**Background**

Our firm runs drone-racing tracks and rents out aircraft by the session. Most renters are learners. They hit gates, land upside down and leave the repairs to our track staff. We need a 5-inch FPV racing quadcopter that takes this treatment and can be put right at the trackside.

**Goals**

- 3,000 aircraft a year, at a price of about €400 each without battery.
- Full thrust of 13.6 N from each rotor.
- Carries a 175 g battery and an action camera of up to 150 g together.
- The pilot's camera can be set by hand anywhere from level to 40° up, and stays there in flight.
- Crash damage at one rotor is repaired in 20 minutes, without soldering.

**Constraints**

- Mass: 370 g ready to fly, without battery and action camera.
- Size: fits a 320 × 320 mm shelf bay with propellers fitted and turned to any position.
- A hard landing that puts 50 N upward on one motor leaves no permanent bend.
- Duty: back-to-back flights in dry weather, up to 40 °C, drawing 300 W on average.
- Batteries in stock: four cells, 14.8 V, 1500 mAh, 75 mm long, with an XT60 plug.
- Our spares must fit:
  - propellers up to 5 inch (127 mm), for an M5 shaft
  - motors with four M3 threads on a 16 mm circle
  - control boards with M3 holes on a 30.5 mm square
  - cameras 19 mm wide, with an M2 thread in each side

The designer's answer:

Positions are from the centre of the board stack: x to the left, y aft, z up from the ground.

## Design decisions

**1. Loads of a rented racer.** Four rotors give 4 × 13.6 = 54.4 N. I expect about 430 g empty, so 755 g with payload. That is a thrust of 7.3 times the weight and an acceleration of 54.4 / 0.755 = 72 m/s². The payload then presses on its deck with 0.325 × 72 = 23 N. The 50 N landing on one motor is the larger case and sizes the arms.

**2. Keep the blades off the nose.** The propellers sweep 124 mm. With the motors 150 mm apart both ways, the front discs would cut the nose standoffs, whose outer faces lie 17 mm from the centreline: 75 − 17 = 58 mm, against a blade radius of 62. I widen the track to 165 mm and keep 150 mm fore and aft. The blades now clear the standoffs by 3.5 mm, and a full 127 mm propeller by 2 mm.

**3. Let one arm fail, not the frame.** A one-piece cross has fewer screws, but one bent limb scraps it and everything must come off. I use four identical arms, each held by two M3 screws between a 2 mm bottom plate and a 2 mm middle plate. A loose key fills the space between the roots, 0.2 mm from each, and stops an arm that is driven inward.

**4. Metal arms, because of price and heat.** Carbon laminate is lighter and springs back, but thick sheet costs several times as much as aluminium. It also conducts heat poorly through its thickness, and I want the arms as a heat sink. Arms, key and both clamping plates are 7075-T6. The arms are 5 mm thick, with pockets 4 mm deep from below. At the weakest section, 52 mm out, 50 N × 59.5 mm over a section modulus of 23 mm³ gives 130 MPa, about a quarter of yield. The top plate and the camera's side plates carry no arm. They are phenolic laminate, which has half the density of aluminium and doesn't screen the receiver.

**5. Drive the propellers directly.** The motors are 2207.5 outrunners of 2550 rpm per volt: 37,700 rpm unloaded at 14.8 V, and 28,300 under the propeller. A gearbox would add mass and one more thing to strip.

- *Needed:* 13.6 N through a 124 mm disc takes at least 291 W in the air, or 0.10 N·m at that speed.
- *Given:* 3.74 mN·m per ampere, so 0.15 N·m at 40 A for seconds and 0.06 N·m at a lasting 16 A. The propeller must turn 66% of the shaft power into air power.
- *Path of the thrust:* from the shaft's foot screw and shim to the lower of two 4 × 9 × 4 bearings, then through four M3 screws that enter the motor by 3 mm.

**6. Lead the heat down.** Four motors at 16 A draw 64 A, and the speed controller then sheds an estimated 8 W. It sits outside the propellers' wash. Two soft pads, 24 × 6 mm and squeezed to 5.4 mm, lead the heat into the middle plate: 0.0054 / (6 × 0.000288) = 3.1 K/W. Plate and arms add an estimated 2 K/W and also take the video transmitter's 3 W, which makes 8 × 3.1 + 11 × 2 = 47 K. The flight controller rides above on silicone dampers.

**7. Hold the camera by friction.** A toothed tilt has steps and more parts. Here two M2 screws squeeze a TPU lens guard between the camera and the side plates. Camera and guard weigh about 10 g, centred some 10 mm ahead of the axis: 0.010 × 72 × 10 = 7 N·mm. At a friction of 0.4 and a radius of 2.5 mm, 4 N of squeeze on each side holds that. A 22 mm notch in the top plate lets the lens rise.

**8. Payload on the roof.** A battery under the belly would take every landing. On top, it lies on a rubber pad under a 20 mm strap. The action camera's mount is to use the four front deck screws, and the battery then moves aft, until its centre is 20 mm behind the stack. A pad that ended just behind the strap, at 21 mm, would leave the battery's last 36.5 mm hanging, and it could rock loose and fall on someone. The pad therefore runs aft to 20 + 75 / 2 = 57.5 mm, with gaps for the two deck screws there. The common centre of battery and action camera is 12 mm ahead of the stack, which in hover shifts only 3.2 × 12 / 150 = 0.26 N to the front rotors. A TPU mount at the tail holds the video antenna and the receiver's two whips, and gives way when the aircraft lands on its back.

**9. Cheap parts touch the ground.** Foam feet 8 mm high keep the arm screws' heads 4.3 mm off the ground. Nylon skids shield the arms' ends, and a nylon bumper covers the nose.

**10. Leads that can't be swapped.** The battery feeds the speed controller through 12 AWG leads, tied down so that a pull on the plug spares the solder. Both capacitors are soldered across this supply. Motor wires run along the arms under tape. The plugs on the flight controller have 8, 5, 4 and 3 ways. There is no switch; pulling the plug isolates the aircraft.

## Making, at 3,000 a year

- **Bottom and middle plates, key:** milled from 7075-T6 plate and anodised. Inside corners need cutter reliefs where tabs enter.
- **Arms:** pocketed from below, then turned over, cut out and chamfered. Pocket corners are 2.1 mm in radius.
- **Top and side plates:** routed from phenolic sheet.
- **Standoffs:** sawn from hexagon bar and tapped at both ends.
- **Bumper (PA6), skids (PA6-GF30), guard and antenna mount (TPU), propellers (PC):** injection moulded, with draft.
- **Battery pad and feet:** cut on steel-rule dies.
- **Pivot washers:** turned. **Antenna tubes:** sawn.
- **Two control boards:** etched and populated.
- **Bought:** motors, camera, video transmitter, receiver, antennas, capacitors, plugs, strap, screws.

## Assembly

1. Press the nuts into the middle plate. Fit the stack screws, short standoffs and video transmitter.
2. Add key, arms and bottom plate from below, and screw upward.
3. Fit bumper, long standoffs, motors, skids and feet.
4. Lay the thermal pads and speed controller; solder motors, battery lead and rear capacitor.
5. Add dampers and flight controller. Run its nuts down to a 7 mm gap between the boards.
6. Stand the finished camera cage in the bottom plate and solder the front capacitor.
7. Finish the top deck on the bench, fit it with eight screws, and plug in its leads through the open sides.
8. Fit the propellers after the motors' test run.

**Service:** eight screws open the electronics. To change an arm, unscrew its motor, which stays wired, cut the tape and take out the two arm screws. A stack screw's head hangs 1.65 mm into the arm's root slot. The other six arm screws and the two nose screws must therefore be backed off by 2 mm before the arm slides out. The camera cage's tabs, 1.9 mm deep, can then leave the bottom plate and must be guided back as it is tightened.

## Check against the brief

- **Thrust, 13.6 N a rotor:** to be tested.
- **Payload, 325 g:** met for strength and for the battery, missed for the action camera, whose mount has still to be designed and supplied. Even with all 23 N midway between standoffs 62 mm apart, the top plate bears 23 × 62 / 4 = 357 N·mm over 12 mm³ between its windows, or 30 MPa; phenolic laminate breaks at about 100. To be worked out are the mount's grip on the cameras that your renters bring, its longer deck screws, and its height above the blades, which sweep to within 20.5 mm of the centreline, or 19 mm with a full 127 mm propeller. It must clear the tip of the battery pad, which runs 5 mm ahead of the rear two of its screws, and leave the notch open for the pilot's lens at 40° up; its fit is to be tested. With the action camera fitted, the battery's centre lies under the rear edge of the strap, which must therefore be tight.
- **Camera, level to 40°:** met; the stops are at 14° down and 49° up. Holding in flight is to be tested.
- **Repair in 20 minutes without soldering:** missed for a whole motor, whose three leads are soldered to the speed controller. Propeller, skid, arm, and the motor's bell with its shaft change without soldering; the time is to be tested. Each motor's leads need a three-way plug for 16 A lasting and 40 A for seconds, soldered to spare motors beforehand; its place and mass have to be worked out.
- **Mass, 370 g:** missed, at an estimated 430 g. About half of the excess is the price of metal arms and plates. Carbon would still leave 430 − 30 = 400 g, cost more and cool the speed controller less: will you accept 430 g plus the motor plugs and the action camera's mount?
- **Shelf bay, 320 × 320 mm:** met, at 289 × 285 mm with the battery plug lying aft.
- **50 N landing:** met, at 130 MPa. Near 190 N an arm stays bent.
- **Gate hits and landings upside down:** not shown. On its back the aircraft comes down on the battery or action camera and the antennas. What these, the strap and the top plate survive, and what the arms, propellers and nose survive in a gate hit, has to be found by crash tests before release.
- **300 W at 40 °C:** to be tested. The plug carries 20 A on average and is rated at 60; a 64 A climb exceeds that and full thrust takes 160 A, so both must be short. The flight controller sees to that: it reads the battery's current and cuts it back to 60 A before the plug overheats. The time that it allows has to be tested before release. The controllers cut power at 100 °C, which they reach if the loss exceeds (60 − 3 × 2) / 5.1 = 10.6 W.
- **Batteries and spares:** met at the plug and the mounting faces. 5.1-inch propellers would pass the nose standoffs by under 1 mm and must not be fitted.
- **Price, €400:** not costed; parts, labour and tooling have to be priced for 3,000 a year before release. Aluminium instead of carbon, one arm for all corners and simple dies serve it.

The model that follows still lacks the action camera's mount and the motor plugs. Both hold up its release, as do the tests and the costing named above; the mass awaits your answer.

design.py (build123d, millimetres) builds the pieces and their assembly, and ends with product, the parts list, where each made piece names the folder of its shop programs. Its other words: bodies: what moves as one, the first standing still; joins: how the copies of a body hold; joints: a tree, each at 0 in the pose drawn; holds_by: the pair that keeps a setting, or hand, or load; stops: copies that meet at the end of a range; cables: drawn only; order: each copy with the way it comes from, and how far; show: about six seconds of the product at work; in_place: wound, tied or threaded where it sits; yearly: how many are made in a year; spec: the ratings, loads, sizes and flows of such a product; drives: what moves each axis; tools: tool points with their payload; balances: it walks, flies, swims or balances. Part 1 of 2:

FILE: design.py
"""5-inch FPV racing quadcopter. The nose points to -y, the aircraft's left is +x, and the board stack stands over the origin."""

import math

from build123d import *


# ---- Rotor axes
MOTOR_X, MOTOR_Y = 82.5, 75
ARM_REACH = math.hypot(MOTOR_X, MOTOR_Y)
ARM_ANGLE = math.degrees(math.atan2(MOTOR_Y, MOTOR_X))
ROTORS = {  # the arm's heading, the turn seen from above (1 is anticlockwise), the heading of one blade
    "front left": (-ARM_ANGLE, -1, -110),
    "front right": (180 + ARM_ANGLE, 1, 66),
    "rear right": (180 - ARM_ANGLE, -1, 28),
    "rear left": (ARM_ANGLE, 1, 112),
}

# ---- Levels
FOOT_H, ARM_T, BOTTOM_T, PLATE_T = 8, 5, 2, 2
SHORT_POST = 27
LONG_POST = SHORT_POST + ARM_T + PLATE_T
ARM_Z = FOOT_H
BOTTOM_Z = ARM_Z - BOTTOM_T
MIDDLE_Z = ARM_Z + ARM_T
DECK_Z = MIDDLE_Z + PLATE_T
TOP_Z = DECK_Z + SHORT_POST
ROOF_Z = TOP_Z + PLATE_T

# ---- Holes and standoffs
M2_CLEAR, M25_CLEAR, M3_CLEAR, PRESS_NUT_HOLE = 2.3, 2.9, 3.3, 4.2
SOCKET_GRIP = 0.2  # interference of the soft antenna sockets
SLEEVE_GRIP = 0.09  # caps and boots are drawn as they sit; free, their bores are 0.4 under the tube
POST_AF, POST_THREAD, POST_DRILL, POST_DRILL_DEPTH = 5, 7.5, 2.5, 9.5
NOSE_POSTS = [(s * 14.5, -79) for s in (1, -1)]
BODY_POSTS = [(s * x, y) for x, y in ((15.5, -31), (15.5, 31), (14, 80)) for s in (1, -1)]
STACK_PITCH = 30.5  # the standard M3 square of flight controllers
STACK_HEAD_HOLE = 6.2  # the stack screws pass through the bottom plate, head and all
STACK_HOLES = [(a * STACK_PITCH / 2, b * STACK_PITCH / 2) for a, b in ((1, -1), (-1, -1), (-1, 1), (1, 1))]

# ---- Arm: u runs out along it from the stack's centre. Outlines are half outlines of (x, y, corner radius).
ARM_ROOT, ARM_HALF, ARM_EDGE = 8.5, 6, 0.4
ARM_SCREWS = (12, 33)
ARM_OUTLINE = [(ARM_ROOT, 4.5, 1.5), (16, 7, 10), (36, 7, 60), (50, ARM_HALF, 60), (ARM_REACH - 18, ARM_HALF, 12), (ARM_REACH - 8, 12, 6), (ARM_REACH + 2, 10.5, 12),
               (ARM_REACH + 15, 15, 4), (ARM_REACH + 19.5, 8, 4), (ARM_REACH + 11, 0, 5)]
MOTOR_PCD, SHAFT_HOLE = 16, 7  # four M3 on 16 mm: the standard face of 22xx motors
ROOT_SLOT = (21.5, 13, 8.2)  # u, length, width: room for a stack screw's head and its key
WIRE_SLOT = (81, 21, 5.6)  # between the wires and the landing pad
POCKET_DEPTH, POCKET_R = 4, 2.1  # pockets in the underside bring the arm near the mass of a carbon one
SHANK_POCKET = [(38.5, 3.3), (55, 3.9), (69, 3.9)]
NECK_POCKET = [(-18, 4.6), (-8.7, 9.6)]  # this one and the next three from the motor's axis
AXIAL_POCKET, CROSS_POCKET = [(-17, 2.8), (10, 2.8)], [(-2.8, 9.2), (2.8, 9.2)]
LOBE_POCKET = [(8.6, 11.1), (14.3, 13.1), (17.6, 8.3), (8.6, -0.2)]
KEY_PLAY, KEY_HOLE = 0.2, 12
FOOT_U, FOOT_L, FOOT_W, FOOT_R = 80, 20, 10, 2
TAPE_U, TAPE_L, TAPE_T = 50, 19, 0.25
TAPE_LAPS, TAPE_LAP_W, TAPE_LEAD = 3, 2.6, 12  # where one turn lies on the last, and the angle of winding
SKID_T, SKID_TOE, SKID_DRAFT = 2, 1.6, 12
SKID_OUTLINE = [(-13, 6.5, 4), (-7.5, 11, 6), (2, 9.7, 12), (14.4, 14, 3.3), (18.3, 8.1, 3.3), (10.2, 0, 6)]
SKID_TOES = [(13, s * 9) for s in (1, -1)]

# ---- Body plates
NOSE_Y, TAIL_Y = -82.8, 83.7
NOTCH_X, NOTCH_Y = 11, -66
TOP_OUTLINE = [(NOTCH_X, NOTCH_Y, 2.5), (NOTCH_X, NOSE_Y, 3.5), (18.3, NOSE_Y, 3.5), (18.3, -76, 8), (16.5, -70, 20), (16.5, -42, 20), (19.5, -33, 8), (19.5, -28, 3), (16.5, -24, 4),
               (16.5, 24, 4), (19.3, 28, 3), (19.3, 33, 5), (16, 39, 10), (16, 71, 15), (17.7, 77, 8), (17.7, TAIL_Y, 3.5)]
WINDOW_R = 0.8
TOP_SIDE_WINDOWS = [[(10.5, -63), (10.5, -39), (3, -51)], [(7.6, 46), (7.6, 68), (2.6, 57)]]
TOP_MIDDLE_WINDOWS = [[(0, -47), (6, -35), (-6, -35)], [(7, 35), (0, 47), (-7, 35)], [(0, 64), (5, 71), (-5, 71)]]
PAD_SIDE_WINDOW = [(9.8, -13), (9.8, 13), (2.5, 0)]
PAD_MIDDLE_WINDOW = [(8, -18), (0, -6), (-8, -18)]
TIE_SLOT = (10.7, 50, 46, 2)  # x, y, length, width
ACCESSORY_Y = -28  # a spare screw, whose head lies below the pad's top
BOTTOM_OUTLINE = [(17.7, NOSE_Y, 3.5), (17.7, -72, 20), (17, -60, 40), (20.5, -40, 20), (33, -22, 5), (19.5, -8, 10), (19.5, 8, 10), (33, 21, 4), (24, 31, 4), (11, 23, 8)]
BOTTOM_WINDOW = [(0, -75), (9, -62), (-9, -62)]
BOTTOM_VENT = [(8, -58), (8, -38)]
CENTRE_VENT, VENT_R = 11, 2  # these let air up to the speed controller
FRONT_VENT = [(9, -33), (9, -21), (0, -11)]
REAR_VENT = [(0, 11), (9, 21), (9, 32)]
TAIL_VENT = [(10, 74), (8, 80.5)]
VTX_VENT = 11  # under the video transmitter
BAY_HALF = 18.5
MIDDLE_OUTLINE = [(21, -36.5, 5), (32, -21, 5), (19.5, -8, 10), (19.5, 8, 10), (33, 21, 4), (BAY_HALF, 38, 15), (BAY_HALF, 62, 20), (17.7, 84, 3.5), (7, 84, 2), (7, 92, 2)]
TAIL_SLOT_Y, TIE_PASS = 84, (5, 2)  # slots for the cable ties

# ---- Camera cage
SIDE_X = 12.5  # inner face of the side plates
PIVOT_Y, PIVOT_Z, TILT = -60.5, 25, 20
TABS, TAB_L, TOP_TAB_H, BOTTOM_TAB_H, RELIEF_R = (-69, -46), 7, 1.1, 1.9, 0.9
TAB_PLAY, TAB_OUTER_PLAY = 0.05, 0.15  # the pivot screws, tightened last, draw the side plates against the inner walls of their mortises
MORTISE_DEPTH, MORTISE_LEAD_IN = 1.3, 0.3
FRONT_CAN_Y, FRONT_CAN_Z, FRONT_CAN_D, FRONT_CAN_L, FRONT_CAN_X = -43, 27, 10, 20, 17.5
SIDE_OUTLINE = [(-75.8, ARM_Z, 0), (-38, ARM_Z, 0), (-38, 20, 1), (FRONT_CAN_Y, FRONT_CAN_Z, 0), (-44, 36.5, 2.5), (-34.2, 36.5, 1), (-34.2, TOP_Z, 0), (-75.8, TOP_Z, 0),
                (-75.8, 39.5, 0.5), (-67, 35, 8), (-67, 22, 12), (-75.8, 13, 0.5)]
ARC_SLOT_R, ARC_SLOT_W, ARC_SLOTS = 10, 1.8, ((45, 28), (-62, 20))  # start and sweep of each
CAMERA_W, CAMERA_BACK, CAMERA_FRONT = 19, -7, 9  # micro camera: 19 mm between its M2 faces
NECK_D, LENS_D, LENS_FROM, LENS_TO, GLASS_D = 14, 17.5, 18.3, 23.5, 13.6
GUARD_H, GUARD_BACK, GUARD_BAR, GUARD_NOSE, GUARD_EAR = 11.5, 19, 23, 26.3, 4.5
GUARD_OUTSIDE, GUARD_INSIDE, GUARD_OPENING = (11.8, 10.2), (9.5, 8.8), (9.9, 9)  # half widths and half heights, at the rear and at the front
WASHER_D, WASHER_H, WASHER_CROWN, WASHER_FLOOR, WASHER_BORE = 7.4, 2.6, 1, 0.5, 5.2
BUMPER_FLOOR, BUMPER_PLAY, BUMPER_FOOT, BUMPER_DRAFT = 1.5, 0.25, 1.8, 3
BUMPER_BEVEL = (15, 1.7, 1.3)  # half length, width and depth of the facets along the lip
BUMPER_OUTLINE = [(0, -87.3, 4), (19.1, -84.4, 4.5), (19.1, -73.5, 0.6), (9, -73.5, 2), (6, -78, 2)]

# ---- Motor, 2207.5: z from the arm's top
BELL_D, RING_BORE, RING_Z, RING_TOP, SEAT_Z = 27.5, 25.9, 4.5, 14.4, 18
STATOR_D, STATOR_H, STATOR_Z, AIR_GAP, SLOTS, POLES = 22, 7.5, 6.3, 0.2, 12, 14
TUBE_D, TOOTH_W, BASE_T, MOTOR_THREAD = 11, 1.7, 3.5, 3.5
BEARING_BORE, BEARING_D, BEARING_W, BEARING_ZS = 4, 9, 4, (2, 10.5)  # 684ZZ
SPOKES, SPOKE_W, SHAFT_D, SHAFT_TOP = 6, 2.6, 5, 31
WIRE_D, WIRE_PITCH, SLEEVE_FROM, SLEEVE_TO = 1.8, 1.95, 11.5, 21

# ---- Propeller, 4.9 x 3.8 inch. The largest that the frame takes is 5 inch (127 mm), which clears the nose standoffs by 2 mm.
BLADES = 3
HUB_D, HUB_H, HUB_BORE, HUB_DRAFT = 13.8, 7, 5.1, 0.5
BLADE_TAIL = 0.35  # the trailing edge
BLADE_WALL, BLADE_TAPER = 1.05, 1.25  # the least wall that fills, and the length in which nose and tail run out from it
BLADE = [  # radius, chord, pitch angle, thickness, sweep toward the leading edge, height of the chord's middle
    (5.5, 8, 38, 3, 0, 3.5), (11, 10.2, 35, 2.5, 0, 3.7), (17, 13.4, 32, 1.9, 0, 4), (24, 14.4, 29, 1.6, 0, 4.1), (32, 13.4, 25, 1.45, 0, 4.2), (40, 12, 21, 1.35, 0, 4.3),
    (48, 10.4, 18, 1.3, 0, 4.4), (54, 9.1, 16, 1.25, 0, 4.5), (58, 8, 15, 1.2, -0.1, 4.5), (60.5, 6.3, 14, 1.15, -0.6, 4.4), (62, 3.4, 14, 1.1, -1.7, 4.2)]
CAMBER = 0.05  # as a share of the chord
HUB_POCKETS, HUB_POCKET_R, HUB_POCKET_D, HUB_POCKET_DEPTH = 6, 4.6, 1.9, 5
NUT_AF, NUT_FLANGE, NUT_H, NUT_HEX = 8, 10.8, 5.6, 4.2

# ---- Board stack
VOLTS, MOTOR_AMPS = 14.8, 16  # four cells; the lasting current of one motor
BOARD_T, BOARD_HOLE, GROMMET_D, GROMMET_T, LOCK_NUT_H, DAMPER_D, DAMPER_H = 1.6, 4, 6, 1.4, 4, 6.6, 7
DAMPER_FREE = 8  # drawn squeezed: the dampers hold the speed controller down on its grommets, against the thermal pads
ESC_Z = DECK_Z + LOCK_NUT_H + GROMMET_T
FC_Z = ESC_Z + BOARD_T + DAMPER_H
ESC_OUTLINE = [(19.5, -20.5, 3), (19.5, -14.5, 0.6), (21.5, -14, 0.6), (21.5, 14, 0.6), (19.5, 14.5, 0.6), (19.5, 20.5, 3), (10.5, 20.5, 1), (10.5, 25, 1.5)]
ESC_FRONT_TAB = [(1.5, -20.5, 1), (1.5, -24.5, 1.5), (10.5, -24.5, 1.5), (10.5, -20.5, 1)]  # for the front capacitor's leads
FC_SIZE, FC_R = 39, 3
PHASE_X, PHASE_YS = 19.5, (11, 6.6, 2.2)
PHASE_PADS = [(a * PHASE_X, b * y) for a in (1, -1) for b in (1, -1) for y in PHASE_YS]
PHASE_HOLE, BATTERY_HOLE, CAN_HOLE = 1.5, 3.2, 1  # plated, for 20 AWG, 12 AWG and a capacitor's lead
BATTERY_PADS, CAN_PADS = ((3.8, 21), (-3.8, 21)), ((8.7, 23), (8.7, 19.9))  # plus, minus
SOCKET_Y, ESC_SOCKET_Y, SOCKET_RISE, SOCKET_REACH = 16, 17, 1.5, 2.6  # JST SH sockets on the front and rear edges: their middle, and the mouth from there
LEAD_PLUG_L, LEAD_PLUG_T = 2, 2.6
HARNESS_X, CAMERA_PLUG_X, VIDEO_PLUG_X, RADIO_PLUG_X = -5.5, 4, -7, 6.5
HARNESS_WAYS, CAMERA_WAYS, VIDEO_WAYS, RADIO_WAYS = 8, 3, 5, 4  # each lead has a pin count of its own, so that none can be swapped
FRONT_CAN_PADS = ((8, -22.4), (4, -22.4))  # plus, minus
SOLDER_D, SOLDER_H = 3, 2
FET_X = 15.1  # the two rows of MOSFETs
THERMAL_PAD = (6, 24, ESC_Z - DECK_Z)  # under each row, squeezed from 6 thick between board and middle plate

# ---- Rear bay
VTX_AT, VTX_SIZE, VTX_T, VTX_PITCH, VTX_SHIELD = (-8, 47), (20, 24), 3, 16, 2.5  # M2 on the standard 16 mm square
VTX_PLUG_X, VTX_COAX_X = -1, -6.5  # from its middle
MMCX_D, MMCX_L, MMCX_NOSE, MMCX_SOCKET = 3.5, 10, (2.4, 2.5), 3.6  # a straight MMCX crimp plug
RECEIVER_Y, RECEIVER_SIZE = 62, (20, 11, 3)  # under the top plate
REAR_CAN_X, REAR_CAN_Y, REAR_CAN_D, REAR_CAN_L, CAN_TAPE_T, CAN_LIP = 10, 42, 12.5, 30, 0.5, 0.9
REAR_CAN_Z = DECK_Z + CAN_TAPE_T + REAR_CAN_D / 2
CAN_TAPE = (8, 26, 1.5)  # a cradle of acrylic foam tape on the bare plate, good for 100 N
T_ANTENNA_Y, T_ANTENNA_SPAN, T_ANTENNA_BODY, TIE_W, TIE_T, TIE_HEAD = 88.5, 74, (12, 6, 4), 2.5, 1, (4.7, 5, 3.6)
RELIEF_Y, LEAD_LANES = 69, (0, -4.3)  # a tie holds the battery leads down on the bare middle plate, so that a pull on the plug spares their pads
LEAD_D, PLUG_PITCH, PLUG_W, PLUG_T, PLUG_L, PLUG_COVER_L = 4.2, 7.2, 15.6, 8, 15, 8  # XT60
PLUG_AT, PLUG_RISE = (9.5, 126, 29), 27
LEAD_SLEEVE_D, LEAD_SLEEVE_L = 4.9, 6

# ---- Top deck
PAD_T = 2
PAD_KEYHOLE = [(3, ACCESSORY_Y - 3, 2.9), (3, ACCESSORY_Y + 1.3, 2), (1.5, ACCESSORY_Y + 2.8, 0.5), (1.5, ACCESSORY_Y + 6, 1.4)]
PAD_OUTLINE = [(0, -37, 2), (15, -21, 3), (15, 25, 2), (12, 28, 2), (12, 34, 2), (15, 37, 2), (15, 57.5, 2)]  # as far aft as the battery reaches behind an action camera, with gaps for two deck screws
STRAP_Y, STRAP_W, STRAP_T, STRAP_SPAN, STRAP_LOOP, STRAP_ENDS = 10.5, 20, 1.1, 29.5, 4.8, (-14, 5)
MOUNT_Y, MOUNT_LEAN, MOUNT_SPLAY, MOUNT_SPREAD, MOUNT_DRAFT = 88, 30, 25, 10, 1
MOUNT_FLANGE, MOUNT_LIP, MOUNT_HALF, MOUNT_BACK, MOUNT_HOLE = 3, 6, 16, 93, 3.5
MOUNT_PARTING = MOUNT_Y + MOUNT_FLANGE * math.tan(math.radians(MOUNT_LEAN))
MOUNT_SCREWS = [(s * 6.8, 76) for s in (1, -1)]
MOUNT_TONGUE = [(0, 75.5, 8), (6, 71.5, 3), (10.4, 72.5, 3.5), (10.7, TAIL_Y + 2, 0)]
SOCKET_H, SOCKET_SWELL, MOUNT_ROUND = 12, 0.9, 0.7
SADDLE_D, SADDLE_RISE = 6, 3  # the round web between the sockets
SOCKET_DEPTH, SOCKET_LEAD_IN = 13, 0.4
VIDEO_SOCKET, WHIP_SOCKET = (12, 5.8, 3.8), (7, 3, 1.8)  # outside, seat, cable way; the MMCX plug passes through the larger way
WHIP_L, WHIP_BORE, WHIP_CAP_D, WHIP_CAP_L, WHIP_BOOT_D, WHIP_BOOT_L = 48, 2, 4.7, 13.5, 4.1, 5
STEM_D, RADOME_D, RADOME_H, RADOME_Z = 4.3, 18.5, 12.5, 24

ON_FLOOR = (Align.CENTER, Align.CENTER, Align.MIN)
HANGING = (Align.CENTER, Align.CENTER, Align.MAX)


def outline(corners, radius=0):
    """A face through corners (x, y) or (x, y, radius)."""
    with BuildSketch() as face:
        with BuildLine():
            FilletPolyline([c[:2] for c in corners], radius=[c[2] if len(c) > 2 else radius for c in corners], close=True)
        make_face()
    return face.sketch


def about_y(half):
    """A half outline, mirrored about the y axis."""
    return half + [(-x, *rest) for x, *rest in reversed(half) if x]


def about_x(half):
    return half + [(x, -y, *rest) for x, y, *rest in reversed(half) if y]


def pair(window):
    return [window, [(-x, y) for x, y in reversed(window)]]


def turned(profile):
    """The half section (r, z) of a round piece, in the XZ plane."""
    return Plane.XZ * outline(profile)


def polar(r, angle):
    return r * math.cos(math.radians(angle)), r * math.sin(math.radians(angle))


ARM_HEADINGS = [heading for heading, _, _ in ROTORS.values()]
ARM_HOLES = [polar(u, heading) for heading in ARM_HEADINGS for u in ARM_SCREWS]
MOTOR_HOLES = [polar(MOTOR_PCD / 2, 45 + 90 * k) for k in range(4)]
MORTISE_L, MORTISE_W = TAB_L + 2 * TAB_PLAY, PLATE_T + TAB_PLAY + TAB_OUTER_PLAY
MORTISES = [(s * (SIDE_X - TAB_PLAY + MORTISE_W / 2), y) for s in (1, -1) for y in TABS]
LEAD_SIDES = (LEAD_LANES[1] - LEAD_D / 2, LEAD_LANES[0] + LEAD_D / 2)
TIE_SLOTS = [(LEAD_SIDES[0] - TIE_PASS[1] / 2, RELIEF_Y), (LEAD_SIDES[1] + TIE_PASS[1] / 2, RELIEF_Y)]
ARM_POCKETS = [about_x(SHANK_POCKET), *([(ARM_REACH + x, y) for x, y in pocket] for pocket in (about_x(NECK_POCKET), about_x(AXIAL_POCKET), about_x(CROSS_POCKET), LOBE_POCKET, [(x, -y) for x, y in LOBE_POCKET]))]
VTX_HOLES = [(a * VTX_PITCH / 2, b * VTX_PITCH / 2) for a in (1, -1) for b in (1, -1)]
PAD_WINDOWS = [*pair(PAD_SIDE_WINDOW), PAD_MIDDLE_WINDOW, [(x, -y) for x, y in reversed(PAD_MIDDLE_WINDOW)]]


# ---------------------------------------------------------------- Frame
def make_top_plate():
    with BuildPart() as plate:
        with BuildSketch():
            add(outline(about_y(TOP_OUTLINE)))
            for window in [*TOP_MIDDLE_WINDOWS, *PAD_WINDOWS, *(w for side in TOP_SIDE_WINDOWS for w in pair(side))]:
                add(outline(window, WINDOW_R), mode=Mode.SUBTRACT)
            with Locations(TIE_SLOT[:2]):
                SlotOverall(*TIE_SLOT[2:], rotation=90, mode=Mode.SUBTRACT)
        extrude(amount=PLATE_T)
        with Locations(NOSE_POSTS + BODY_POSTS):
            Hole(M3_CLEAR / 2)
        with Locations(MOUNT_SCREWS):
            Hole(M25_CLEAR / 2)
        with Locations((0, ACCESSORY_Y)):
            Hole(PRESS_NUT_HOLE / 2)
        with BuildSketch():  # blind mortises for the side plates
            with Locations(MORTISES):
                SlotCenterToCenter(MORTISE_L, MORTISE_W, rotation=90)
        extrude(amount=MORTISE_DEPTH, mode=Mode.SUBTRACT)
        chamfer(plate.edges(Select.LAST).group_by(Axis.Z)[0], MORTISE_LEAD_IN)
    return plate.part


def make_bottom_plate():
    with BuildPart() as plate:
        with BuildSketch():
            add(outline(about_y(BOTTOM_OUTLINE)))
            add(outline(BOTTOM_WINDOW, WINDOW_R), mode=Mode.SUBTRACT)
            for vent in (BOTTOM_VENT, FRONT_VENT):
                add(outline(about_y(vent), VENT_R), mode=Mode.SUBTRACT)
            with Locations(MORTISES):
                Rectangle(MORTISE_W, MORTISE_L, mode=Mode.SUBTRACT)
                with GridLocations(MORTISE_W, MORTISE_L - 2 * RELIEF_R, 2, 2):  # cutter reliefs let the tabs fit from end to end
                    Circle(RELIEF_R, mode=Mode.SUBTRACT)
        extrude(amount=BOTTOM_T)
        Hole(CENTRE_VENT / 2)
        with Locations(NOSE_POSTS + ARM_HOLES):
            Hole(M3_CLEAR / 2)
        with Locations(BODY_POSTS[:2]):  # a hexagon key reaches the standoff screws above through these
            Hole(M3_CLEAR / 2)
        with Locations(STACK_HOLES):
            Hole(STACK_HEAD_HOLE / 2)
    return plate.part


def make_middle_plate():
    with BuildPart() as plate:
        with BuildSketch():
            add(outline(about_y(MIDDLE_OUTLINE)))
            for vent in (FRONT_VENT, REAR_VENT, TAIL_VENT):
                add(outline(about_y(vent), VENT_R), mode=Mode.SUBTRACT)
            with Locations((0, TAIL_SLOT_Y), *at_level(TIE_SLOTS, 0, Rot(0, 0, 90))):
                SlotOverall(*TIE_PASS, mode=Mode.SUBTRACT)
        extrude(amount=PLATE_T)
        Hole(CENTRE_VENT / 2)
        with Locations(BODY_POSTS + STACK_HOLES):
            Hole(M3_CLEAR / 2)
        with Locations(ARM_HOLES):
            Hole(PRESS_NUT_HOLE / 2)
        with Locations(VTX_AT):
            Hole(VTX_VENT / 2)
            with Locations(VTX_HOLES):
                Hole(M2_CLEAR / 2)
    return plate.part


def make_arm():
    with BuildPart() as arm:
        extrude(outline(about_x(ARM_OUTLINE)), amount=ARM_T)
        chamfer(arm.edges().group_by(Axis.Z)[-1], ARM_EDGE)
        for pocket in ARM_POCKETS:
            extrude(outline(pocket, POCKET_R), amount=POCKET_DEPTH, dir=(0, 0, 1), mode=Mode.SUBTRACT)
        with BuildSketch():
            for u, length, width in (ROOT_SLOT, WIRE_SLOT):
                with Locations((u, 0)):
                    SlotOverall(length, width)
        extrude(amount=ARM_T, mode=Mode.SUBTRACT)
        with Locations([(s, 0) for s in ARM_SCREWS] + [(ARM_REACH + x, y) for x, y in MOTOR_HOLES]):
            Hole(M3_CLEAR / 2)
        with Locations((ARM_REACH, 0)):
            Hole(SHAFT_HOLE / 2)
    return arm.part


def make_arm_key():
    """It lies loose between the four roots, which come up against it in a crash."""
    x, y = ((ARM_ROOT - KEY_PLAY) / c for c in polar(1, ARM_ANGLE))
    with BuildPart() as key:
        extrude(outline([(x, 0), (0, y), (-x, 0), (0, -y)], 2), amount=ARM_T)
        Hole(KEY_HOLE / 2)
    return key.part


def make_side_plate():
    """Flat: x is the aircraft's y, and y its height."""
    with BuildPart() as plate:
        with BuildSketch():
            add(outline(SIDE_OUTLINE))
            with Locations((FRONT_CAN_Y, FRONT_CAN_Z)):
                Circle(FRONT_CAN_D / 2 + 0.1, mode=Mode.SUBTRACT)
            for level, high in ((ARM_Z, BOTTOM_TAB_H), (TOP_Z, TOP_TAB_H)):
                with Locations([(y, level) for y in TABS]):
                    RectangleRounded(TAB_L, 2 * high, 0.4)
                    with GridLocations(TAB_L + 2 * RELIEF_R, 0, 2, 1):  # cutter reliefs let the shoulders seat
                        Circle(RELIEF_R, mode=Mode.SUBTRACT)
            for start, sweep in ARC_SLOTS:
                SlotArc(Edge.make_circle(ARC_SLOT_R, Plane((PIVOT_Y, PIVOT_Z, 0)), start, start + sweep), ARC_SLOT_W, mode=Mode.SUBTRACT)
        extrude(amount=PLATE_T)
        with Locations((PIVOT_Y, PIVOT_Z)):
            Hole(M2_CLEAR / 2)
    return plate.part


def standoff(length):
    point = POST_DRILL / 2 / math.tan(math.radians(59))
    hole = [(0, 0), (1.5, 0), (1.5, POST_THREAD), (POST_DRILL / 2, POST_THREAD), (POST_DRILL / 2, POST_DRILL_DEPTH), (0, POST_DRILL_DEPTH + point)]
    with BuildPart() as post:
        with BuildSketch():
            RegularPolygon(POST_AF / 2, 6, major_radius=False)
        extrude(amount=length)
        revolve(turned(hole), Axis.Z, mode=Mode.SUBTRACT)
        revolve(turned([(r, length - z) for r, z in hole]), Axis.Z, mode=Mode.SUBTRACT)
    return post.part


def make_long_standoff():
    return standoff(LONG_POST)


def make_short_standoff():
    return standoff(SHORT_POST)


def make_nose_bumper():
    """z = 0 is the bottom plate's underside."""
    shape = outline(about_y(BUMPER_OUTLINE))
    (_, tip, _), (corner_x, corner_y, _), (length, wide, deep) = *BUMPER_OUTLINE[:2], BUMPER_BEVEL
    facet = Plane.YZ * outline([(tip, BOTTOM_T - deep), (tip + wide, BOTTOM_T), (tip, BOTTOM_T)])
    with BuildPart() as bumper:
        extrude(shape, amount=BOTTOM_T, taper=BUMPER_DRAFT)
        extrude(shape, amount=-BUMPER_FLOOR, taper=BUMPER_DRAFT)
        with BuildSketch():
            add(outline(about_y(BOTTOM_OUTLINE)))
            offset(amount=BUMPER_PLAY)
        extrude(amount=BOTTOM_T, mode=Mode.SUBTRACT)
        for side in (1, -1):
            extrude(facet, amount=length, dir=(side * corner_x, corner_y - tip, 0), mode=Mode.SUBTRACT)
        with Locations([(x, y, -BUMPER_FLOOR) for x, y in NOSE_POSTS]):  # a guard ring round each screw head
            Cone(3.8, 4, BUMPER_FOOT, align=HANGING)
            Cone(3.05, 2.95, BUMPER_FOOT, align=HANGING, mode=Mode.SUBTRACT)
        with Locations(NOSE_POSTS):
            Hole(M3_CLEAR / 2)
    return bumper.part


def make_motor_skid():
    """z = 0 is the arm's underside, on the motor's axis."""
    with BuildPart() as skid:
        extrude(outline(about_x(SKID_OUTLINE)), amount=-SKID_T, taper=SKID_DRAFT)
        with Locations([(x, y, -SKID_T) for x, y in SKID_TOES]):
            Cone(2, 2.6, SKID_TOE, align=HANGING)
        fillet([edge for edge in skid.edges(Select.LAST).filter_by(GeomType.CIRCLE) if abs(edge.radius - 2.6) < 0.01], 0.6)
        with Locations(SKID_TOES):  # cored from above
            Cone(1, 1.3, SKID_T, align=HANGING, mode=Mode.SUBTRACT)
        with Locations(MOTOR_HOLES):
            Hole(M3_CLEAR / 2 + 0.05)
        Hole(SHAFT_HOLE / 2)
    return skid.part


def make_landing_pad():
    with BuildPart() as pad:
        with BuildSketch():
            RectangleRounded(FOOT_L, FOOT_W, FOOT_R)
        extrude(amount=FOOT_H)
    return pad.part


def make_tape_wrap():
    """Round the arm and its three wires; z = 0 is the arm's underside."""
    half, wires, top = ARM_HALF, WIRE_PITCH + WIRE_D / 2, ARM_T + WIRE_D + 0.25
    inside = Plane.YZ * outline(about_y([(half, 0), (half, ARM_T), (wires + 0.1, top)]))
    with BuildPart() as laps:
        extrude(offset(inside, amount=2 * TAPE_T, mode=Mode.PRIVATE), amount=TAPE_L, dir=(1, 0, 0))
        with BuildSketch(Plane.XY.offset(-1)):
            with Locations([(TAPE_L * (k + 0.5) / TAPE_LAPS, 0) for k in range(TAPE_LAPS)]):
                Rectangle(TAPE_LAP_W, 4 * half, rotation=TAPE_LEAD)
        extrude(amount=top + 2, mode=Mode.INTERSECT)
    with BuildPart() as tape:
        extrude(offset(inside, amount=TAPE_T, mode=Mode.PRIVATE), amount=TAPE_L, dir=(1, 0, 0))
        add(laps.part)
        extrude(inside, amount=TAPE_L, dir=(1, 0, 0), mode=Mode.SUBTRACT)
    return tape.part


# ---------------------------------------------------------------- Motor
def make_motor_base():
    with BuildPart() as base:
        with BuildSketch():
            Circle(TUBE_D / 2 + 1.5)
            with PolarLocations(MOTOR_PCD / 4 + 1, 4, 45):
                SlotCenterToCenter(MOTOR_PCD / 2 - 1.4, 5.6)
        extrude(amount=BASE_T)
        Cylinder(TUBE_D / 2 + 0.5, STATOR_Z, align=ON_FLOOR)  # the stator's shoulder
        Cylinder(TUBE_D / 2, BEARING_ZS[1] + BEARING_W, align=ON_FLOOR)
        Hole(BEARING_D / 2 - 0.6)
        Cylinder(BEARING_D / 2, BEARING_ZS[0] + BEARING_W, align=ON_FLOOR, mode=Mode.SUBTRACT)
        with Locations((0, 0, BEARING_ZS[1])):
            Cylinder(BEARING_D / 2, BEARING_W, align=ON_FLOOR, mode=Mode.SUBTRACT)
        with Locations(MOTOR_HOLES):
            Hole(1.5)
    return base.part


def make_motor_stator():
    with BuildPart() as stator:
        with BuildSketch(Plane.XY.offset(STATOR_Z)):
            Circle(STATOR_D / 2)
            Circle(STATOR_D / 2 - 0.7, mode=Mode.SUBTRACT)
            with PolarLocations(STATOR_D / 2, SLOTS, 180 / SLOTS):
                Rectangle(3, 1.2, mode=Mode.SUBTRACT)
            with PolarLocations(8.3, SLOTS):
                Rectangle(4.4, TOOTH_W)
            Circle(TUBE_D / 2 + 1.1)
            Circle(TUBE_D / 2, mode=Mode.SUBTRACT)
        extrude(amount=STATOR_H)
    return stator.part


def make_motor_winding():
    middle = STATOR_Z + STATOR_H / 2
    with BuildPart() as coil:
        for radius, wide, ends in ((6.7, 3.2, 1.7), (10.1, 4.8, 1.4)):
            with BuildSketch(Plane.YZ.offset(radius)):
                with Locations((0, middle)):
                    RectangleRounded(wide, STATOR_H + 2 * ends, wide / 2 - 0.3)
        loft()
        with Locations((0, 0, middle)):
            Box(STATOR_D, TOOTH_W, STATOR_H, mode=Mode.SUBTRACT)
    with BuildPart() as winding:
        with PolarLocations(0, SLOTS):
            add(coil.part)
        with Locations((0, 0, STATOR_Z - 1.9)):  # the links from coil to coil
            Cylinder(8.2, 1.3, align=ON_FLOOR)
            Cylinder(7, 1.3, align=ON_FLOOR, mode=Mode.SUBTRACT)
        with Locations((0, 0, STATOR_Z + STATOR_H + 0.1)):
            Cylinder(7, 1.2, align=ON_FLOOR)
            Cylinder(TUBE_D / 2 + 0.1, 1.2, align=ON_FLOOR, mode=Mode.SUBTRACT)
    return winding.part


def ring(outside, bore, height):
    with BuildPart() as part:
        Cylinder(outside / 2, height, align=ON_FLOOR)
        Hole(bore / 2)
    return part.part


def make_bearing_outer_ring():
    """It takes in the balls, the cage and the shields."""
    return ring(BEARING_D, 5.8, BEARING_W)


def make_bearing_inner_ring():
    return ring(5.6, BEARING_BORE, BEARING_W)


def make_motor_bell():
    """The propeller's seat is knurled so that the hub can't slip, and drawn smooth."""
    r, hub = BELL_D / 2, BEARING_ZS[1] + BEARING_W
    section = [(BEARING_BORE / 2, hub), (2.7, hub), (2.7, hub + 0.6), (5, hub + 0.6), (6.2, 16), (12, 15.4), (12, RING_TOP - 0.5), (RING_BORE / 2, RING_TOP - 0.5), (RING_BORE / 2, RING_TOP),
               (r - 0.2, RING_TOP), (r, RING_TOP + 0.2), (r, 15.3), (r - 0.7, 16), (6.2, SEAT_Z - 0.4), (6, SEAT_Z), (SHAFT_D / 2, SEAT_Z), (SHAFT_D / 2, SEAT_Z - 1.5), (BEARING_BORE / 2, SEAT_Z - 1.5)]
    with BuildPart() as bell:
        revolve(turned(section), Axis.Z)
        with BuildSketch(Plane.XY.offset(RING_TOP)) as windows:
            Circle(12.4)
            Circle(6.7, mode=Mode.SUBTRACT)
            with PolarLocations(r / 2, SPOKES):
                Rectangle(r, SPOKE_W, mode=Mode.SUBTRACT)
            fillet(windows.vertices(), 1)
        extrude(amount=SEAT_Z - RING_TOP, mode=Mode.SUBTRACT)
    return bell.part


def make_motor_flux_ring():
    r = BELL_D / 2
    with BuildPart() as flux:
        revolve(turned([(RING_BORE / 2, RING_Z), (r - 0.3, RING_Z), (r, RING_Z + 0.3), (r, RING_TOP - 0.2), (r - 0.2, RING_TOP), (RING_BORE / 2, RING_TOP)]), Axis.Z)
    return flux.part


def make_motor_magnets():
    """Fourteen arcs and their bed of epoxy, drawn as one."""
    with BuildPart() as magnets:
        with BuildSketch(Plane.XY.offset(STATOR_Z)):
            Circle(RING_BORE / 2)
            Circle(STATOR_D / 2 + AIR_GAP, mode=Mode.SUBTRACT)
            with PolarLocations(RING_BORE / 2 - 1.3, POLES):
                Rectangle(2, 0.8, mode=Mode.SUBTRACT)
        extrude(amount=STATOR_H)
    return magnets.part


def make_motor_shaft():
    foot, r, step = BEARING_ZS[0], SHAFT_D / 2, SEAT_Z - 1.5
    with BuildPart() as shaft:
        revolve(turned([(1.25, foot), (BEARING_BORE / 2, foot), (BEARING_BORE / 2, step), (r, step), (r, SHAFT_TOP - 0.5), (r - 0.5, SHAFT_TOP), (1.25, SHAFT_TOP)]), Axis.Z)
    return shaft.part


def make_motor_shim():
    return ring(5.6, 2.6, 0.3)


def make_motor_shaft_screw():
    with BuildPart() as screw:
        Cylinder(2.8, 1.3, align=ON_FLOOR)
        Cylinder(1.25, 4.5, align=HANGING)
        with BuildSketch(Plane.XY.offset(1.3)):
            RegularPolygon(0.75, 6, major_radius=False)
        extrude(amount=-1, mode=Mode.SUBTRACT)
    return screw.part


def make_motor_sleeve():
    """Heat shrink round the three leads, from the base toward the stack."""
    wide, high = 2 * WIRE_PITCH + WIRE_D + 0.2, WIRE_D + 0.2
    with BuildPart() as sleeve:
        with BuildSketch(Plane.YZ.offset(-SLEEVE_TO)):
            with Locations((0, high / 2 + 0.4)):
                SlotOverall(wide + 0.8, high + 0.8)
                SlotOverall(wide, high, mode=Mode.SUBTRACT)
        extrude(amount=SLEEVE_TO - SLEEVE_FROM)
    return sleeve.part


# ---------------------------------------------------------------- Propellers
def blade_point(row, hand, along, lift=0):
    """A point of a blade's section: along runs from -0.5 at the trailing edge to 0.5 at the leading edge, and lift is square to the chord."""
    radius, chord, angle, _, sweep, height = row
    c, s = polar(1, angle)
    return Vector(radius, hand * (sweep + along * chord * c - lift * s), height + along * chord * s + lift * c)


def blade_section(row, hand):
    """A cambered aerofoil, with an elliptical nose and a fine tail."""
    chord, half, wall, tail = row[1], row[3] / 2, BLADE_WALL / 2, BLADE_TAIL / 2
    shoulder, brow = 0.5 - min(BLADE_TAPER / chord, 1 / 3), (wall + half) / 2

    def skin(along, lift):
        return blade_point(row, hand, along, lift + CAMBER * chord * (1 - 4 * along ** 2))

    with BuildLine() as section:
        for side in (1, -1):
            Line(skin(tail / chord - 0.5, side * tail), skin(-shoulder, side * wall))
            ThreePointArc(skin(-shoulder, side * wall), skin(0, side * half), skin(shoulder, side * brow))
            Bezier(skin(shoulder, side * brow), skin(0.5, 0.75 * side * brow), skin(0.5, 0))
        ThreePointArc(skin(tail / chord - 0.5, tail), skin(-0.5, 0), skin(tail / chord - 0.5, -tail))
    return Face(section.wire())


def propeller(hand):
    with BuildPart() as blade:
        loft([blade_section(row, hand) for row in BLADE])
    with BuildPart() as prop:
        with BuildSketch():
            Circle(HUB_D / 2)
        extrude(amount=HUB_H, taper=HUB_DRAFT)
        fillet(prop.edges().filter_by(GeomType.CIRCLE).sort_by(Axis.Z)[-1], 0.5)
        with PolarLocations(0, BLADES):
            add(blade.part)
        Cone(HUB_BORE / 2 + 0.06, HUB_BORE / 2, HUB_H, align=ON_FLOOR, mode=Mode.SUBTRACT)
        with PolarLocations(HUB_POCKET_R, HUB_POCKETS, 30):
            Cone(HUB_POCKET_D / 2, HUB_POCKET_D / 2 - 0.1, HUB_POCKET_DEPTH, align=ON_FLOOR, mode=Mode.SUBTRACT)
    return prop.part


def make_propeller_cw():
    return propeller(-1)


def make_propeller_ccw():
    return propeller(1)


def make_propeller_nut():
    r, flat = NUT_FLANGE / 2, NUT_AF / 2
    with BuildPart() as nut:
        with BuildSketch():
            RegularPolygon(flat, 6, major_radius=False)
        extrude(amount=NUT_HEX)
        revolve(turned([(0, 0), (r, 0), (r, NUT_HEX - 0.8), (flat, NUT_HEX), (0, NUT_HEX)]), Axis.Z, mode=Mode.INTERSECT)
        revolve(turned([(0, 0), (r, 0), (r, 0.7), (flat - 0.2, 1.5), (flat - 0.2, NUT_H, 0.8), (2.9, NUT_H), (2.9, NUT_H - 0.4), (0, NUT_H - 0.4)]), Axis.Z)
        Hole(SHAFT_D / 2)
    return nut.part


# ---------------------------------------------------------------- Camera: z is its line of sight, y is up, the origin is on the tilt axis
def make_camera():
    with BuildPart() as camera:
        with BuildSketch(Plane.XY.offset(CAMERA_BACK)):
            RectangleRounded(CAMERA_W, CAMERA_W, 1.5)
        extrude(amount=CAMERA_FRONT - CAMERA_BACK)
        chamfer(camera.edges().group_by(Axis.Z)[-1], 1)
        Cylinder(NECK_D / 2, LENS_FROM - 2, align=ON_FLOOR)
        with Locations((0, 0, LENS_FROM - 2)):
            Cylinder(6, 7, align=HANGING, mode=Mode.SUBTRACT)  # M12 x 0.5 lens thread
        with Locations(Plane.YZ.offset(CAMERA_W / 2), Plane.ZY.offset(CAMERA_W / 2)):
            Cylinder(1, 3, align=HANGING, mode=Mode.SUBTRACT)
        with Locations((0, -4, CAMERA_BACK)):  # socket for the three-way lead
            Box(5.2, LEAD_PLUG_T + 0.2, 1, align=ON_FLOOR, mode=Mode.SUBTRACT)
    return camera.part


def make_lens_barrel():
    r, g = LENS_D / 2, GLASS_D / 2
    with BuildPart() as barrel:
        revolve(turned([(0, LENS_FROM - 8), (6, LENS_FROM - 8), (6, LENS_FROM), (r - 0.8, LENS_FROM), (r, LENS_FROM + 0.8), (r, LENS_TO - 0.4), (r - 0.4, LENS_TO), (g + 0.4, LENS_TO), (g, LENS_TO - 0.4),
                        (g, LENS_TO - 1.6), (3, LENS_TO - 1.6), (3, LENS_TO - 2.4), (1.5, LENS_TO - 2.4), (1.5, LENS_TO - 3.2), (0, LENS_TO - 3.2)]), Axis.Z)
    return barrel.part


def make_lens_glass():
    g, seat = GLASS_D / 2, LENS_TO - 1.6
    with BuildPart() as glass:
        with BuildSketch(Plane.XZ):
            with BuildLine():
                Polyline((0, seat + 2.5), (0, seat), (g, seat), (g, seat + 0.9))
                TangentArc((0, seat + 2.5), (g, seat + 0.9), tangent=(1, 0))
            make_face()
        revolve(axis=Axis.Z)
    return glass.part


def guard_body(half_widths, half_heights, radius, start):
    """A drafted bar along the line of sight, from start to the guard's nose."""
    with BuildPart() as bar:
        for z, x, y in zip((start, GUARD_NOSE), half_widths, half_heights):
            with BuildSketch(Plane.XY.offset(z)):
                RectangleRounded(2 * x, 2 * y, radius)
        loft()
    return bar.part


def guard_outside():
    return guard_body(GUARD_OUTSIDE, (GUARD_H + 1.7, GUARD_H), 2.5, -GUARD_EAR)


def guard_inside():
    with BuildPart() as room:
        add(guard_body(GUARD_INSIDE, GUARD_OPENING, 1, CAMERA_FRONT))
        with BuildSketch(Plane.XY.offset(CAMERA_FRONT)):
            Rectangle(CAMERA_W, 3 * GUARD_H)
        extrude(amount=-CAMERA_FRONT - 2 * GUARD_EAR)
        with BuildSketch(Plane.XY.offset(CAMERA_FRONT)):  # open above and below, behind the bars
            Rectangle(CAMERA_W, 3 * GUARD_H)
        with BuildSketch(Plane.XY.offset(GUARD_BACK)):
            Rectangle(CAMERA_W - 0.9, 3 * GUARD_H)
        loft()
    return room.part


def make_lens_guard():
    """A frame round the lens, with an arm back to each pivot."""
    h, e = GUARD_H + 1, GUARD_EAR
    side = [(-e, -e, e - 0.5), (6, -e - 1, 6), (15, -h, 0), (GUARD_BAR - 0.5, -h, 0), (GUARD_NOSE, -5.5, 4), (GUARD_NOSE, 5.5, 4), (GUARD_BAR - 0.5, h, 0), (GUARD_BACK, h, 0), (GUARD_BACK, e + 0.5, 2), (-e, e, e - 0.5)]
    with BuildPart() as guard:
        add(guard_outside())
        extrude(Plane.ZY * outline(side), amount=SIDE_X, both=True, mode=Mode.INTERSECT)
        Cylinder(e - 1, 2 * SIDE_X, rotation=(0, 90, 0))  # soft bosses, squeezed by the pivot screws so that the tilt stays set
        add(guard_inside(), mode=Mode.SUBTRACT)
        Cylinder(M2_CLEAR / 2, 2 * SIDE_X, rotation=(0, 90, 0), mode=Mode.SUBTRACT)
    return guard.part


WASHER_SECTION = [(M2_CLEAR / 2, 0), (WASHER_D / 2, 0), (WASHER_D / 2, WASHER_H, WASHER_CROWN), (WASHER_BORE / 2, WASHER_H), (WASHER_BORE / 2, WASHER_FLOOR), (M2_CLEAR / 2, WASHER_FLOOR)]


def make_pivot_washer():
    with BuildPart() as washer:
        revolve(turned(WASHER_SECTION), Axis.Z)
    return washer.part


# ---------------------------------------------------------------- Electrics
def board(shape, wire_holes):
    with BuildPart() as bare:
        extrude(shape, amount=BOARD_T)
        for diameter, places in {BOARD_HOLE: STACK_HOLES, **wire_holes}.items():
            with Locations(*places):
                Hole(diameter / 2)
    return bare.part


def make_speed_controller():
    return board(outline(about_y(ESC_OUTLINE) + ESC_FRONT_TAB), {PHASE_HOLE: PHASE_PADS, BATTERY_HOLE: BATTERY_PADS, CAN_HOLE: CAN_PADS + FRONT_CAN_PADS})


def make_flight_controller():
    half = FC_SIZE / 2
    return board(outline(about_y([(half, -half), (half, half)]), FC_R), {})


def make_solder_joint():
    """The bead over the end of a motor wire."""
    with BuildPart() as joint:
        revolve(turned([(0, 0), (SOLDER_D / 2, 0), (SOLDER_D / 2, SOLDER_H, SOLDER_D / 2 - 0.1), (0, SOLDER_H)]), Axis.Z)
    return joint.part


def make_grommet():
    """z = 0 is the board's face, and the neck points down. It has one flange: the damper bears on the board's other face."""
    with BuildPart() as grommet:
        revolve(turned([(1.5, -BOARD_T), (BOARD_HOLE / 2, -BOARD_T), (BOARD_HOLE / 2, 0), (GROMMET_D / 2, 0), (GROMMET_D / 2, GROMMET_T, 0.4), (1.5, GROMMET_T)]), Axis.Z)
    return grommet.part


def make_thermal_pad():
    """Soft, insulating gap filler, into which the MOSFETs under the speed controller sink."""
    with BuildPart() as pad:
        Box(*THERMAL_PAD, align=ON_FLOOR)
    return pad.part


def make_stack_damper():
    with BuildPart() as damper:
        Cylinder(DAMPER_D / 2, DAMPER_H, align=ON_FLOOR)
        with Locations([(0, 0, DAMPER_H * k / 3) for k in (1, 2)]):
            Torus(DAMPER_D / 2, 0.3, mode=Mode.SUBTRACT)
        Hole(1.55)
    return damper.part


def can(diameter, length):
    """An electrolytic capacitor's sleeve and bung; its leads leave at z = 0."""
    r = diameter / 2
    with BuildPart() as body:
        revolve(turned([(0, 0), (r, 0, 0.6), (r, 1.5), (r - 0.5, 2.2), (r, 2.9), (r, length, 0.6), (r - CAN_LIP, length), (r - CAN_LIP, length - 0.6), (0, length - 0.6)]), Axis.Z)
    return body.part


def make_front_capacitor():
    return can(FRONT_CAN_D, FRONT_CAN_L)


def make_capacitor_vent():
    """The bare, scored end of the front can."""
    with BuildPart() as vent:
        Cylinder(FRONT_CAN_D / 2 - CAN_LIP, 0.45, align=ON_FLOOR)
        with Locations((0, 0, 0.45)):
            with PolarLocations(0, 2, angular_range=180):
                Box(FRONT_CAN_D, 0.25, 0.3, mode=Mode.SUBTRACT)
    return vent.part


def make_rear_capacitor():
    return can(REAR_CAN_D, REAR_CAN_L)


def make_capacitor_tape():
    with BuildPart() as tape:
        Box(*CAN_TAPE, align=ON_FLOOR)
        with Locations((0, 0, CAN_TAPE_T + REAR_CAN_D / 2)):
            Cylinder(REAR_CAN_D / 2, REAR_CAN_L, rotation=(90, 0, 0), mode=Mode.SUBTRACT)
    return tape.part


def make_video_transmitter():
    """Its aluminium base sheds its heat into the middle plate."""
    half = VTX_SIZE[1] / 2
    with BuildPart() as vtx:
        with BuildSketch():
            RectangleRounded(*VTX_SIZE, 2)
        extrude(amount=VTX_T)
        with Locations((0, -1.5, VTX_T)):
            Box(16, 11, VTX_SHIELD, align=ON_FLOOR)  # shield can
        with Locations((VTX_PLUG_X, 2.2 - half, VTX_T)):
            Box(VIDEO_WAYS + 2, 4.2, 2.9, align=ON_FLOOR)  # JST SH socket
        with Locations(Pos(VTX_COAX_X, half, VTX_T + MMCX_SOCKET / 2) * Rot(-90, 0, 0)):  # MMCX socket
            Box(MMCX_SOCKET, MMCX_SOCKET, 4, align=HANGING)
            Cylinder(MMCX_NOSE[0] / 2, MMCX_NOSE[1], align=HANGING, mode=Mode.SUBTRACT)
        with Locations(VTX_HOLES):
            Cylinder(1, VTX_T - 0.3, align=ON_FLOOR, mode=Mode.SUBTRACT)
    return vtx.part


def make_coax_plug():
    """z = 0 is the socket's mouth."""
    r, nose, deep = MMCX_D / 2, MMCX_NOSE[0] / 2, MMCX_NOSE[1]
    with BuildPart() as plug:
        revolve(turned([(0, -deep), (nose - 0.3, -deep), (nose, 0.3 - deep), (nose, 0), (r, 0), (r, 4), (r - 0.3, 4.3), (r - 0.3, MMCX_L), (0, MMCX_L)]), Axis.Z)
    return plug.part


def lead_plug(ways):
    """What stands out of the socket of a JST SH plug, along y from the mouth."""
    with BuildPart() as plug:
        Box(ways + 1, LEAD_PLUG_L, LEAD_PLUG_T, align=(Align.CENTER, Align.MIN, Align.CENTER))
        with Locations((0, LEAD_PLUG_L, 0)):
            Box(ways + 2, 0.8, LEAD_PLUG_T, align=(Align.CENTER, Align.MAX, Align.CENTER))  # grip
            with GridLocations(1, 0, ways, 1):
                Box(0.7, 2.4, 1.2, mode=Mode.SUBTRACT)
    return plug.part


def make_harness_plug():
    return lead_plug(HARNESS_WAYS)

def make_signal_plug():
    return lead_plug(RADIO_WAYS)


def make_video_plug():
    return lead_plug(VIDEO_WAYS)


def make_camera_plug():
    return lead_plug(CAMERA_WAYS)


def make_receiver():
    """A board in its sleeve."""
    with BuildPart() as receiver:
        Box(*RECEIVER_SIZE, align=ON_FLOOR)
        fillet(receiver.edges().filter_by(Axis.X), 0.8)
    return receiver.part


def plug_section(grow=0):
    """XT60: two corners are cut off, so that it mates one way round."""
    x, y = PLUG_W / 2 + grow, PLUG_T / 2 + grow
    return outline([(x, -y), (x, y), (2.8 - x, y), (-x, y - 2.8), (-x, 2.8 - y), (2.8 - x, -y)], 0.8)


def make_battery_plug():
    with BuildPart() as plug:
        extrude(plug_section(), amount=PLUG_L)
        extrude(plug_section(0.4), amount=1.2)
        extrude(Pos(0, 0, PLUG_L) * plug_section(-0.9), amount=-8, mode=Mode.SUBTRACT)
    return plug.part


def make_plug_pin():
    with BuildPart() as pin:
        Cylinder(1.75, 6.5, align=ON_FLOOR)
        fillet(pin.edges().sort_by(Axis.Z)[-1], 0.8)
    return pin.part


def make_plug_cover():
    with BuildPart() as cover:
        with BuildSketch():
            RectangleRounded(PLUG_W, PLUG_T, 2.5)
        extrude(amount=-PLUG_COVER_L)
        with Locations([(0, s * PLUG_T / 2, -2 - 1.9 * k) for s in (1, -1) for k in range(3)]):  # finger grooves
            Box(8, 0.7, 0.9, mode=Mode.SUBTRACT)
        with GridLocations(PLUG_PITCH, 0, 2, 1):
            Hole(LEAD_D / 2 + 0.1)
    return cover.part


def make_lead_sleeve():
    """Heat shrink on a battery lead, where it leaves the cover."""
    return ring(LEAD_SLEEVE_D, LEAD_D + 0.1, LEAD_SLEEVE_L)


# ---------------------------------------------------------------- Top deck and antennas
def make_battery_pad():
    with BuildPart() as pad:
        with BuildSketch():
            add(outline(about_y(PAD_OUTLINE)))
            for window in PAD_WINDOWS:
                add(outline(window, WINDOW_R), mode=Mode.SUBTRACT)
            add(outline(about_y(PAD_KEYHOLE)), mode=Mode.SUBTRACT)
        extrude(amount=PAD_T)
    return pad.part


def make_battery_strap():
    """Wound twice round plate and pad; z = 0 is the pad's top."""
    x, pitch = STRAP_SPAN / 2, STRAP_T + 0.1
    levels = [STRAP_T / 2 + pitch * (k // 2) if k % 2 == 0 else -STRAP_LOOP - STRAP_T / 2 - pitch * (k // 2) for k in range(5)]
    with BuildPart() as strap:
        with BuildSketch(Plane.XZ):
            with BuildLine():
                for face in (STRAP_T / 2, -STRAP_T / 2):
                    heights = [level + (face if level > 0 else -face) for level in levels]
                    start = (STRAP_ENDS[0], heights[0])
                    for side, here, there in zip((1, -1, 1, -1), heights, heights[1:]):
                        Line(start, (side * x, here))
                        TangentArc((side * x, here), start := (side * x, there), tangent=(side, 0))
                    Line(start, (STRAP_ENDS[1], heights[-1]))
                for end, level in zip(STRAP_ENDS, (levels[0], levels[-1])):
                    Line((end, level - STRAP_T / 2), (end, level + STRAP_T / 2))
            make_face()
        extrude(amount=STRAP_W / 2, both=True)
    return strap.part


def socket_place(side):
    """The foot of a socket of the antenna mount, whose z = 0 is the top plate's top: side is 0 for the video antenna, 1 or -1 for a whip."""
    axis = Plane(Rot(-MOUNT_LEAN, side * MOUNT_SPLAY, 0)).z_dir
    return Plane((side * MOUNT_SPREAD, MOUNT_Y, 0), x_dir=Vector(0, 1, 0).cross(axis), z_dir=axis).location


SOCKETS = {0: VIDEO_SOCKET, 1: WHIP_SOCKET, -1: WHIP_SOCKET}


def socket_bore(side, beyond=1):
    """A closed seat that squeezes the antenna all round, with a lead-in, and the cable way under its floor."""
    _, seat, way = SOCKETS[side]
    r, floor = (seat - SOCKET_GRIP) / 2, SOCKET_H - SOCKET_DEPTH
    with BuildPart() as bore:
        revolve(turned([(0, -SOCKET_H), (way / 2, -SOCKET_H), (way / 2, floor), (r, floor), (r, SOCKET_H - SOCKET_LEAD_IN), (r + SOCKET_LEAD_IN, SOCKET_H),
                        (r + SOCKET_LEAD_IN, SOCKET_H + beyond), (0, SOCKET_H + beyond)]), Axis.Z)
    return socket_place(side) * bore.part


def make_antenna_mount():
    """Slides over the top plate's tail, where two screws hold it."""
    low = -PLATE_T - MOUNT_LIP
    bar = Plane.XZ.offset(-MOUNT_PARTING) * outline(about_y([(MOUNT_HALF - 1.5, low, 4), (MOUNT_HALF + 0.5, MOUNT_FLANGE, 3)]))
    with BuildPart() as tongue:
        extrude(Pos(0, 0, low + 0.1) * outline(about_y(MOUNT_TONGUE)), amount=MOUNT_FLANGE - low - 0.2)
        fillet(tongue.edges().group_by(Axis.Z)[-1], MOUNT_ROUND)
    with BuildPart() as mount:
        extrude(bar, amount=MOUNT_PARTING - TAIL_Y, dir=(0, -1, 0), taper=MOUNT_DRAFT)
        extrude(bar, amount=MOUNT_BACK - MOUNT_PARTING, dir=(0, 1, 0), taper=15)
        add(tongue.part)
        for side, (outside, _, _) in SOCKETS.items():
            r, foot = outside / 2, outside / 2 + SOCKET_SWELL
            section = [(0, -r), (r - 0.5, -r, 1.5), (foot, 0, 4), (foot, 4.5, 4), (r, 7, 5), (r, SOCKET_H, MOUNT_ROUND), (0, SOCKET_H)]
            revolve(socket_place(side) * turned(section), Axis(socket_place(side)))
        with Locations(socket_place(0) * Pos(0, 0, SADDLE_RISE)):
            Cylinder(SADDLE_D / 2, 2 * (socket_place(1) * Pos(0, 0, SADDLE_RISE)).position.X, rotation=(0, 90, 0))
        with Locations((0, TAIL_Y, -PLATE_T / 2)):  # the mouth that takes the plate
            Box(3 * MOUNT_HALF, 30, PLATE_T, align=(Align.CENTER, Align.MAX, Align.CENTER), mode=Mode.SUBTRACT)
        for side in SOCKETS:
            add(socket_bore(side), mode=Mode.SUBTRACT)
        with Locations(MOUNT_SCREWS):
            Hole(MOUNT_HOLE / 2)
    return mount.part


def make_antenna_tube():
    return ring(WHIP_SOCKET[1], WHIP_BORE, WHIP_L)


def make_antenna_cap():
    r, bore = WHIP_CAP_D / 2, (WHIP_SOCKET[1] - SLEEVE_GRIP) / 2
    with BuildPart() as cap:
        revolve(turned([(bore, 0), (r - 0.5, 0), (r, 1), (r, WHIP_CAP_L, r - 0.4), (0, WHIP_CAP_L), (0, WHIP_CAP_L - 1.2), (bore, WHIP_CAP_L - 1.2)]), Axis.Z)
    return cap.part


def make_antenna_boot():
    r, bore = WHIP_BOOT_D / 2, (WHIP_SOCKET[1] - SLEEVE_GRIP) / 2
    with BuildPart() as boot:
        revolve(turned([(bore, 0), (r, 0), (r, WHIP_BOOT_L - 1.2), (bore + 0.2, WHIP_BOOT_L), (bore, WHIP_BOOT_L)]), Axis.Z)
    return boot.part


def make_video_antenna():
    """z = 0 is the socket's mouth."""
    boot, stem, r, top = VIDEO_SOCKET[1] / 2, STEM_D / 2, RADOME_D / 2, RADOME_Z + RADOME_H
    with BuildPart() as antenna:
        revolve(turned([(0, -SOCKET_DEPTH), (boot, -SOCKET_DEPTH), (boot, 4.5), (stem, 6.5), (stem, RADOME_Z - 4), (3.3, RADOME_Z - 3.6), (3.3, RADOME_Z - 1), (r - 0.3, RADOME_Z, 1), (r - 0.3, RADOME_Z + 1.6),
                        (r, RADOME_Z + 1.8), (r, top, 2), (0, top)]), Axis.Z)
    return antenna.part


def make_t_antenna():
    half, high = T_ANTENNA_SPAN / 2, T_ANTENNA_BODY[2]
    with BuildPart() as antenna:
        Box(*T_ANTENNA_BODY, align=ON_FLOOR)
        with Locations(Pos(0, 0, high / 2) * Rot(0, 90, 0)):
            Cylinder(1.3, T_ANTENNA_SPAN)
            with Locations((0, 0, half - 3.5), (0, 0, 3.5 - half)):
                Cylinder(1.7, 7)
    return antenna.part


def cable_tie(plane, corners, head):
    """Drawn closed round the corners, with its head under the plate, whose underside is z = 0."""
    inside = outline(corners)
    with BuildPart() as tie:
        with BuildSketch(plane):
            offset(inside, amount=TIE_T)
            add(inside, mode=Mode.SUBTRACT)
        extrude(amount=TIE_W / 2, both=True)
        with Locations(head):
            Box(*TIE_HEAD, align=HANGING)
    return tie.part


def make_cable_tie():
    """Round the T antenna and the middle plate's tongue."""
    front, back, top = TAIL_SLOT_Y + TIE_PASS[1] / 2, MIDDLE_OUTLINE[-1][1], PLATE_T + T_ANTENNA_BODY[2]
    edge = T_ANTENNA_BODY[1] / 2
    return cable_tie(Plane.YZ, [(front, 0), (back, 0), (back, PLATE_T), (T_ANTENNA_Y + edge, top), (T_ANTENNA_Y - edge, top), (front, PLATE_T)], Pos(0, T_ANTENNA_Y, -0.1))


def make_lead_tie():
    """Round the battery leads and a web of the middle plate."""
    (right, left), top, bend = LEAD_SIDES, PLATE_T + LEAD_D, LEAD_D / 2 - 0.1
    return cable_tie(Plane.XZ, [(right, 0), (left, 0), (left, top, bend), (right, top, bend)], Pos((left + right) / 2, 0, -0.1) * Rot(0, 0, 90))


# ---------------------------------------------------------------- Fasteners
BUTTON_HEADS = {2.5: (4.7, 1.4, 1.5), 3: (5.7, 1.65, 2)}  # ISO 7380: head diameter, head height, key
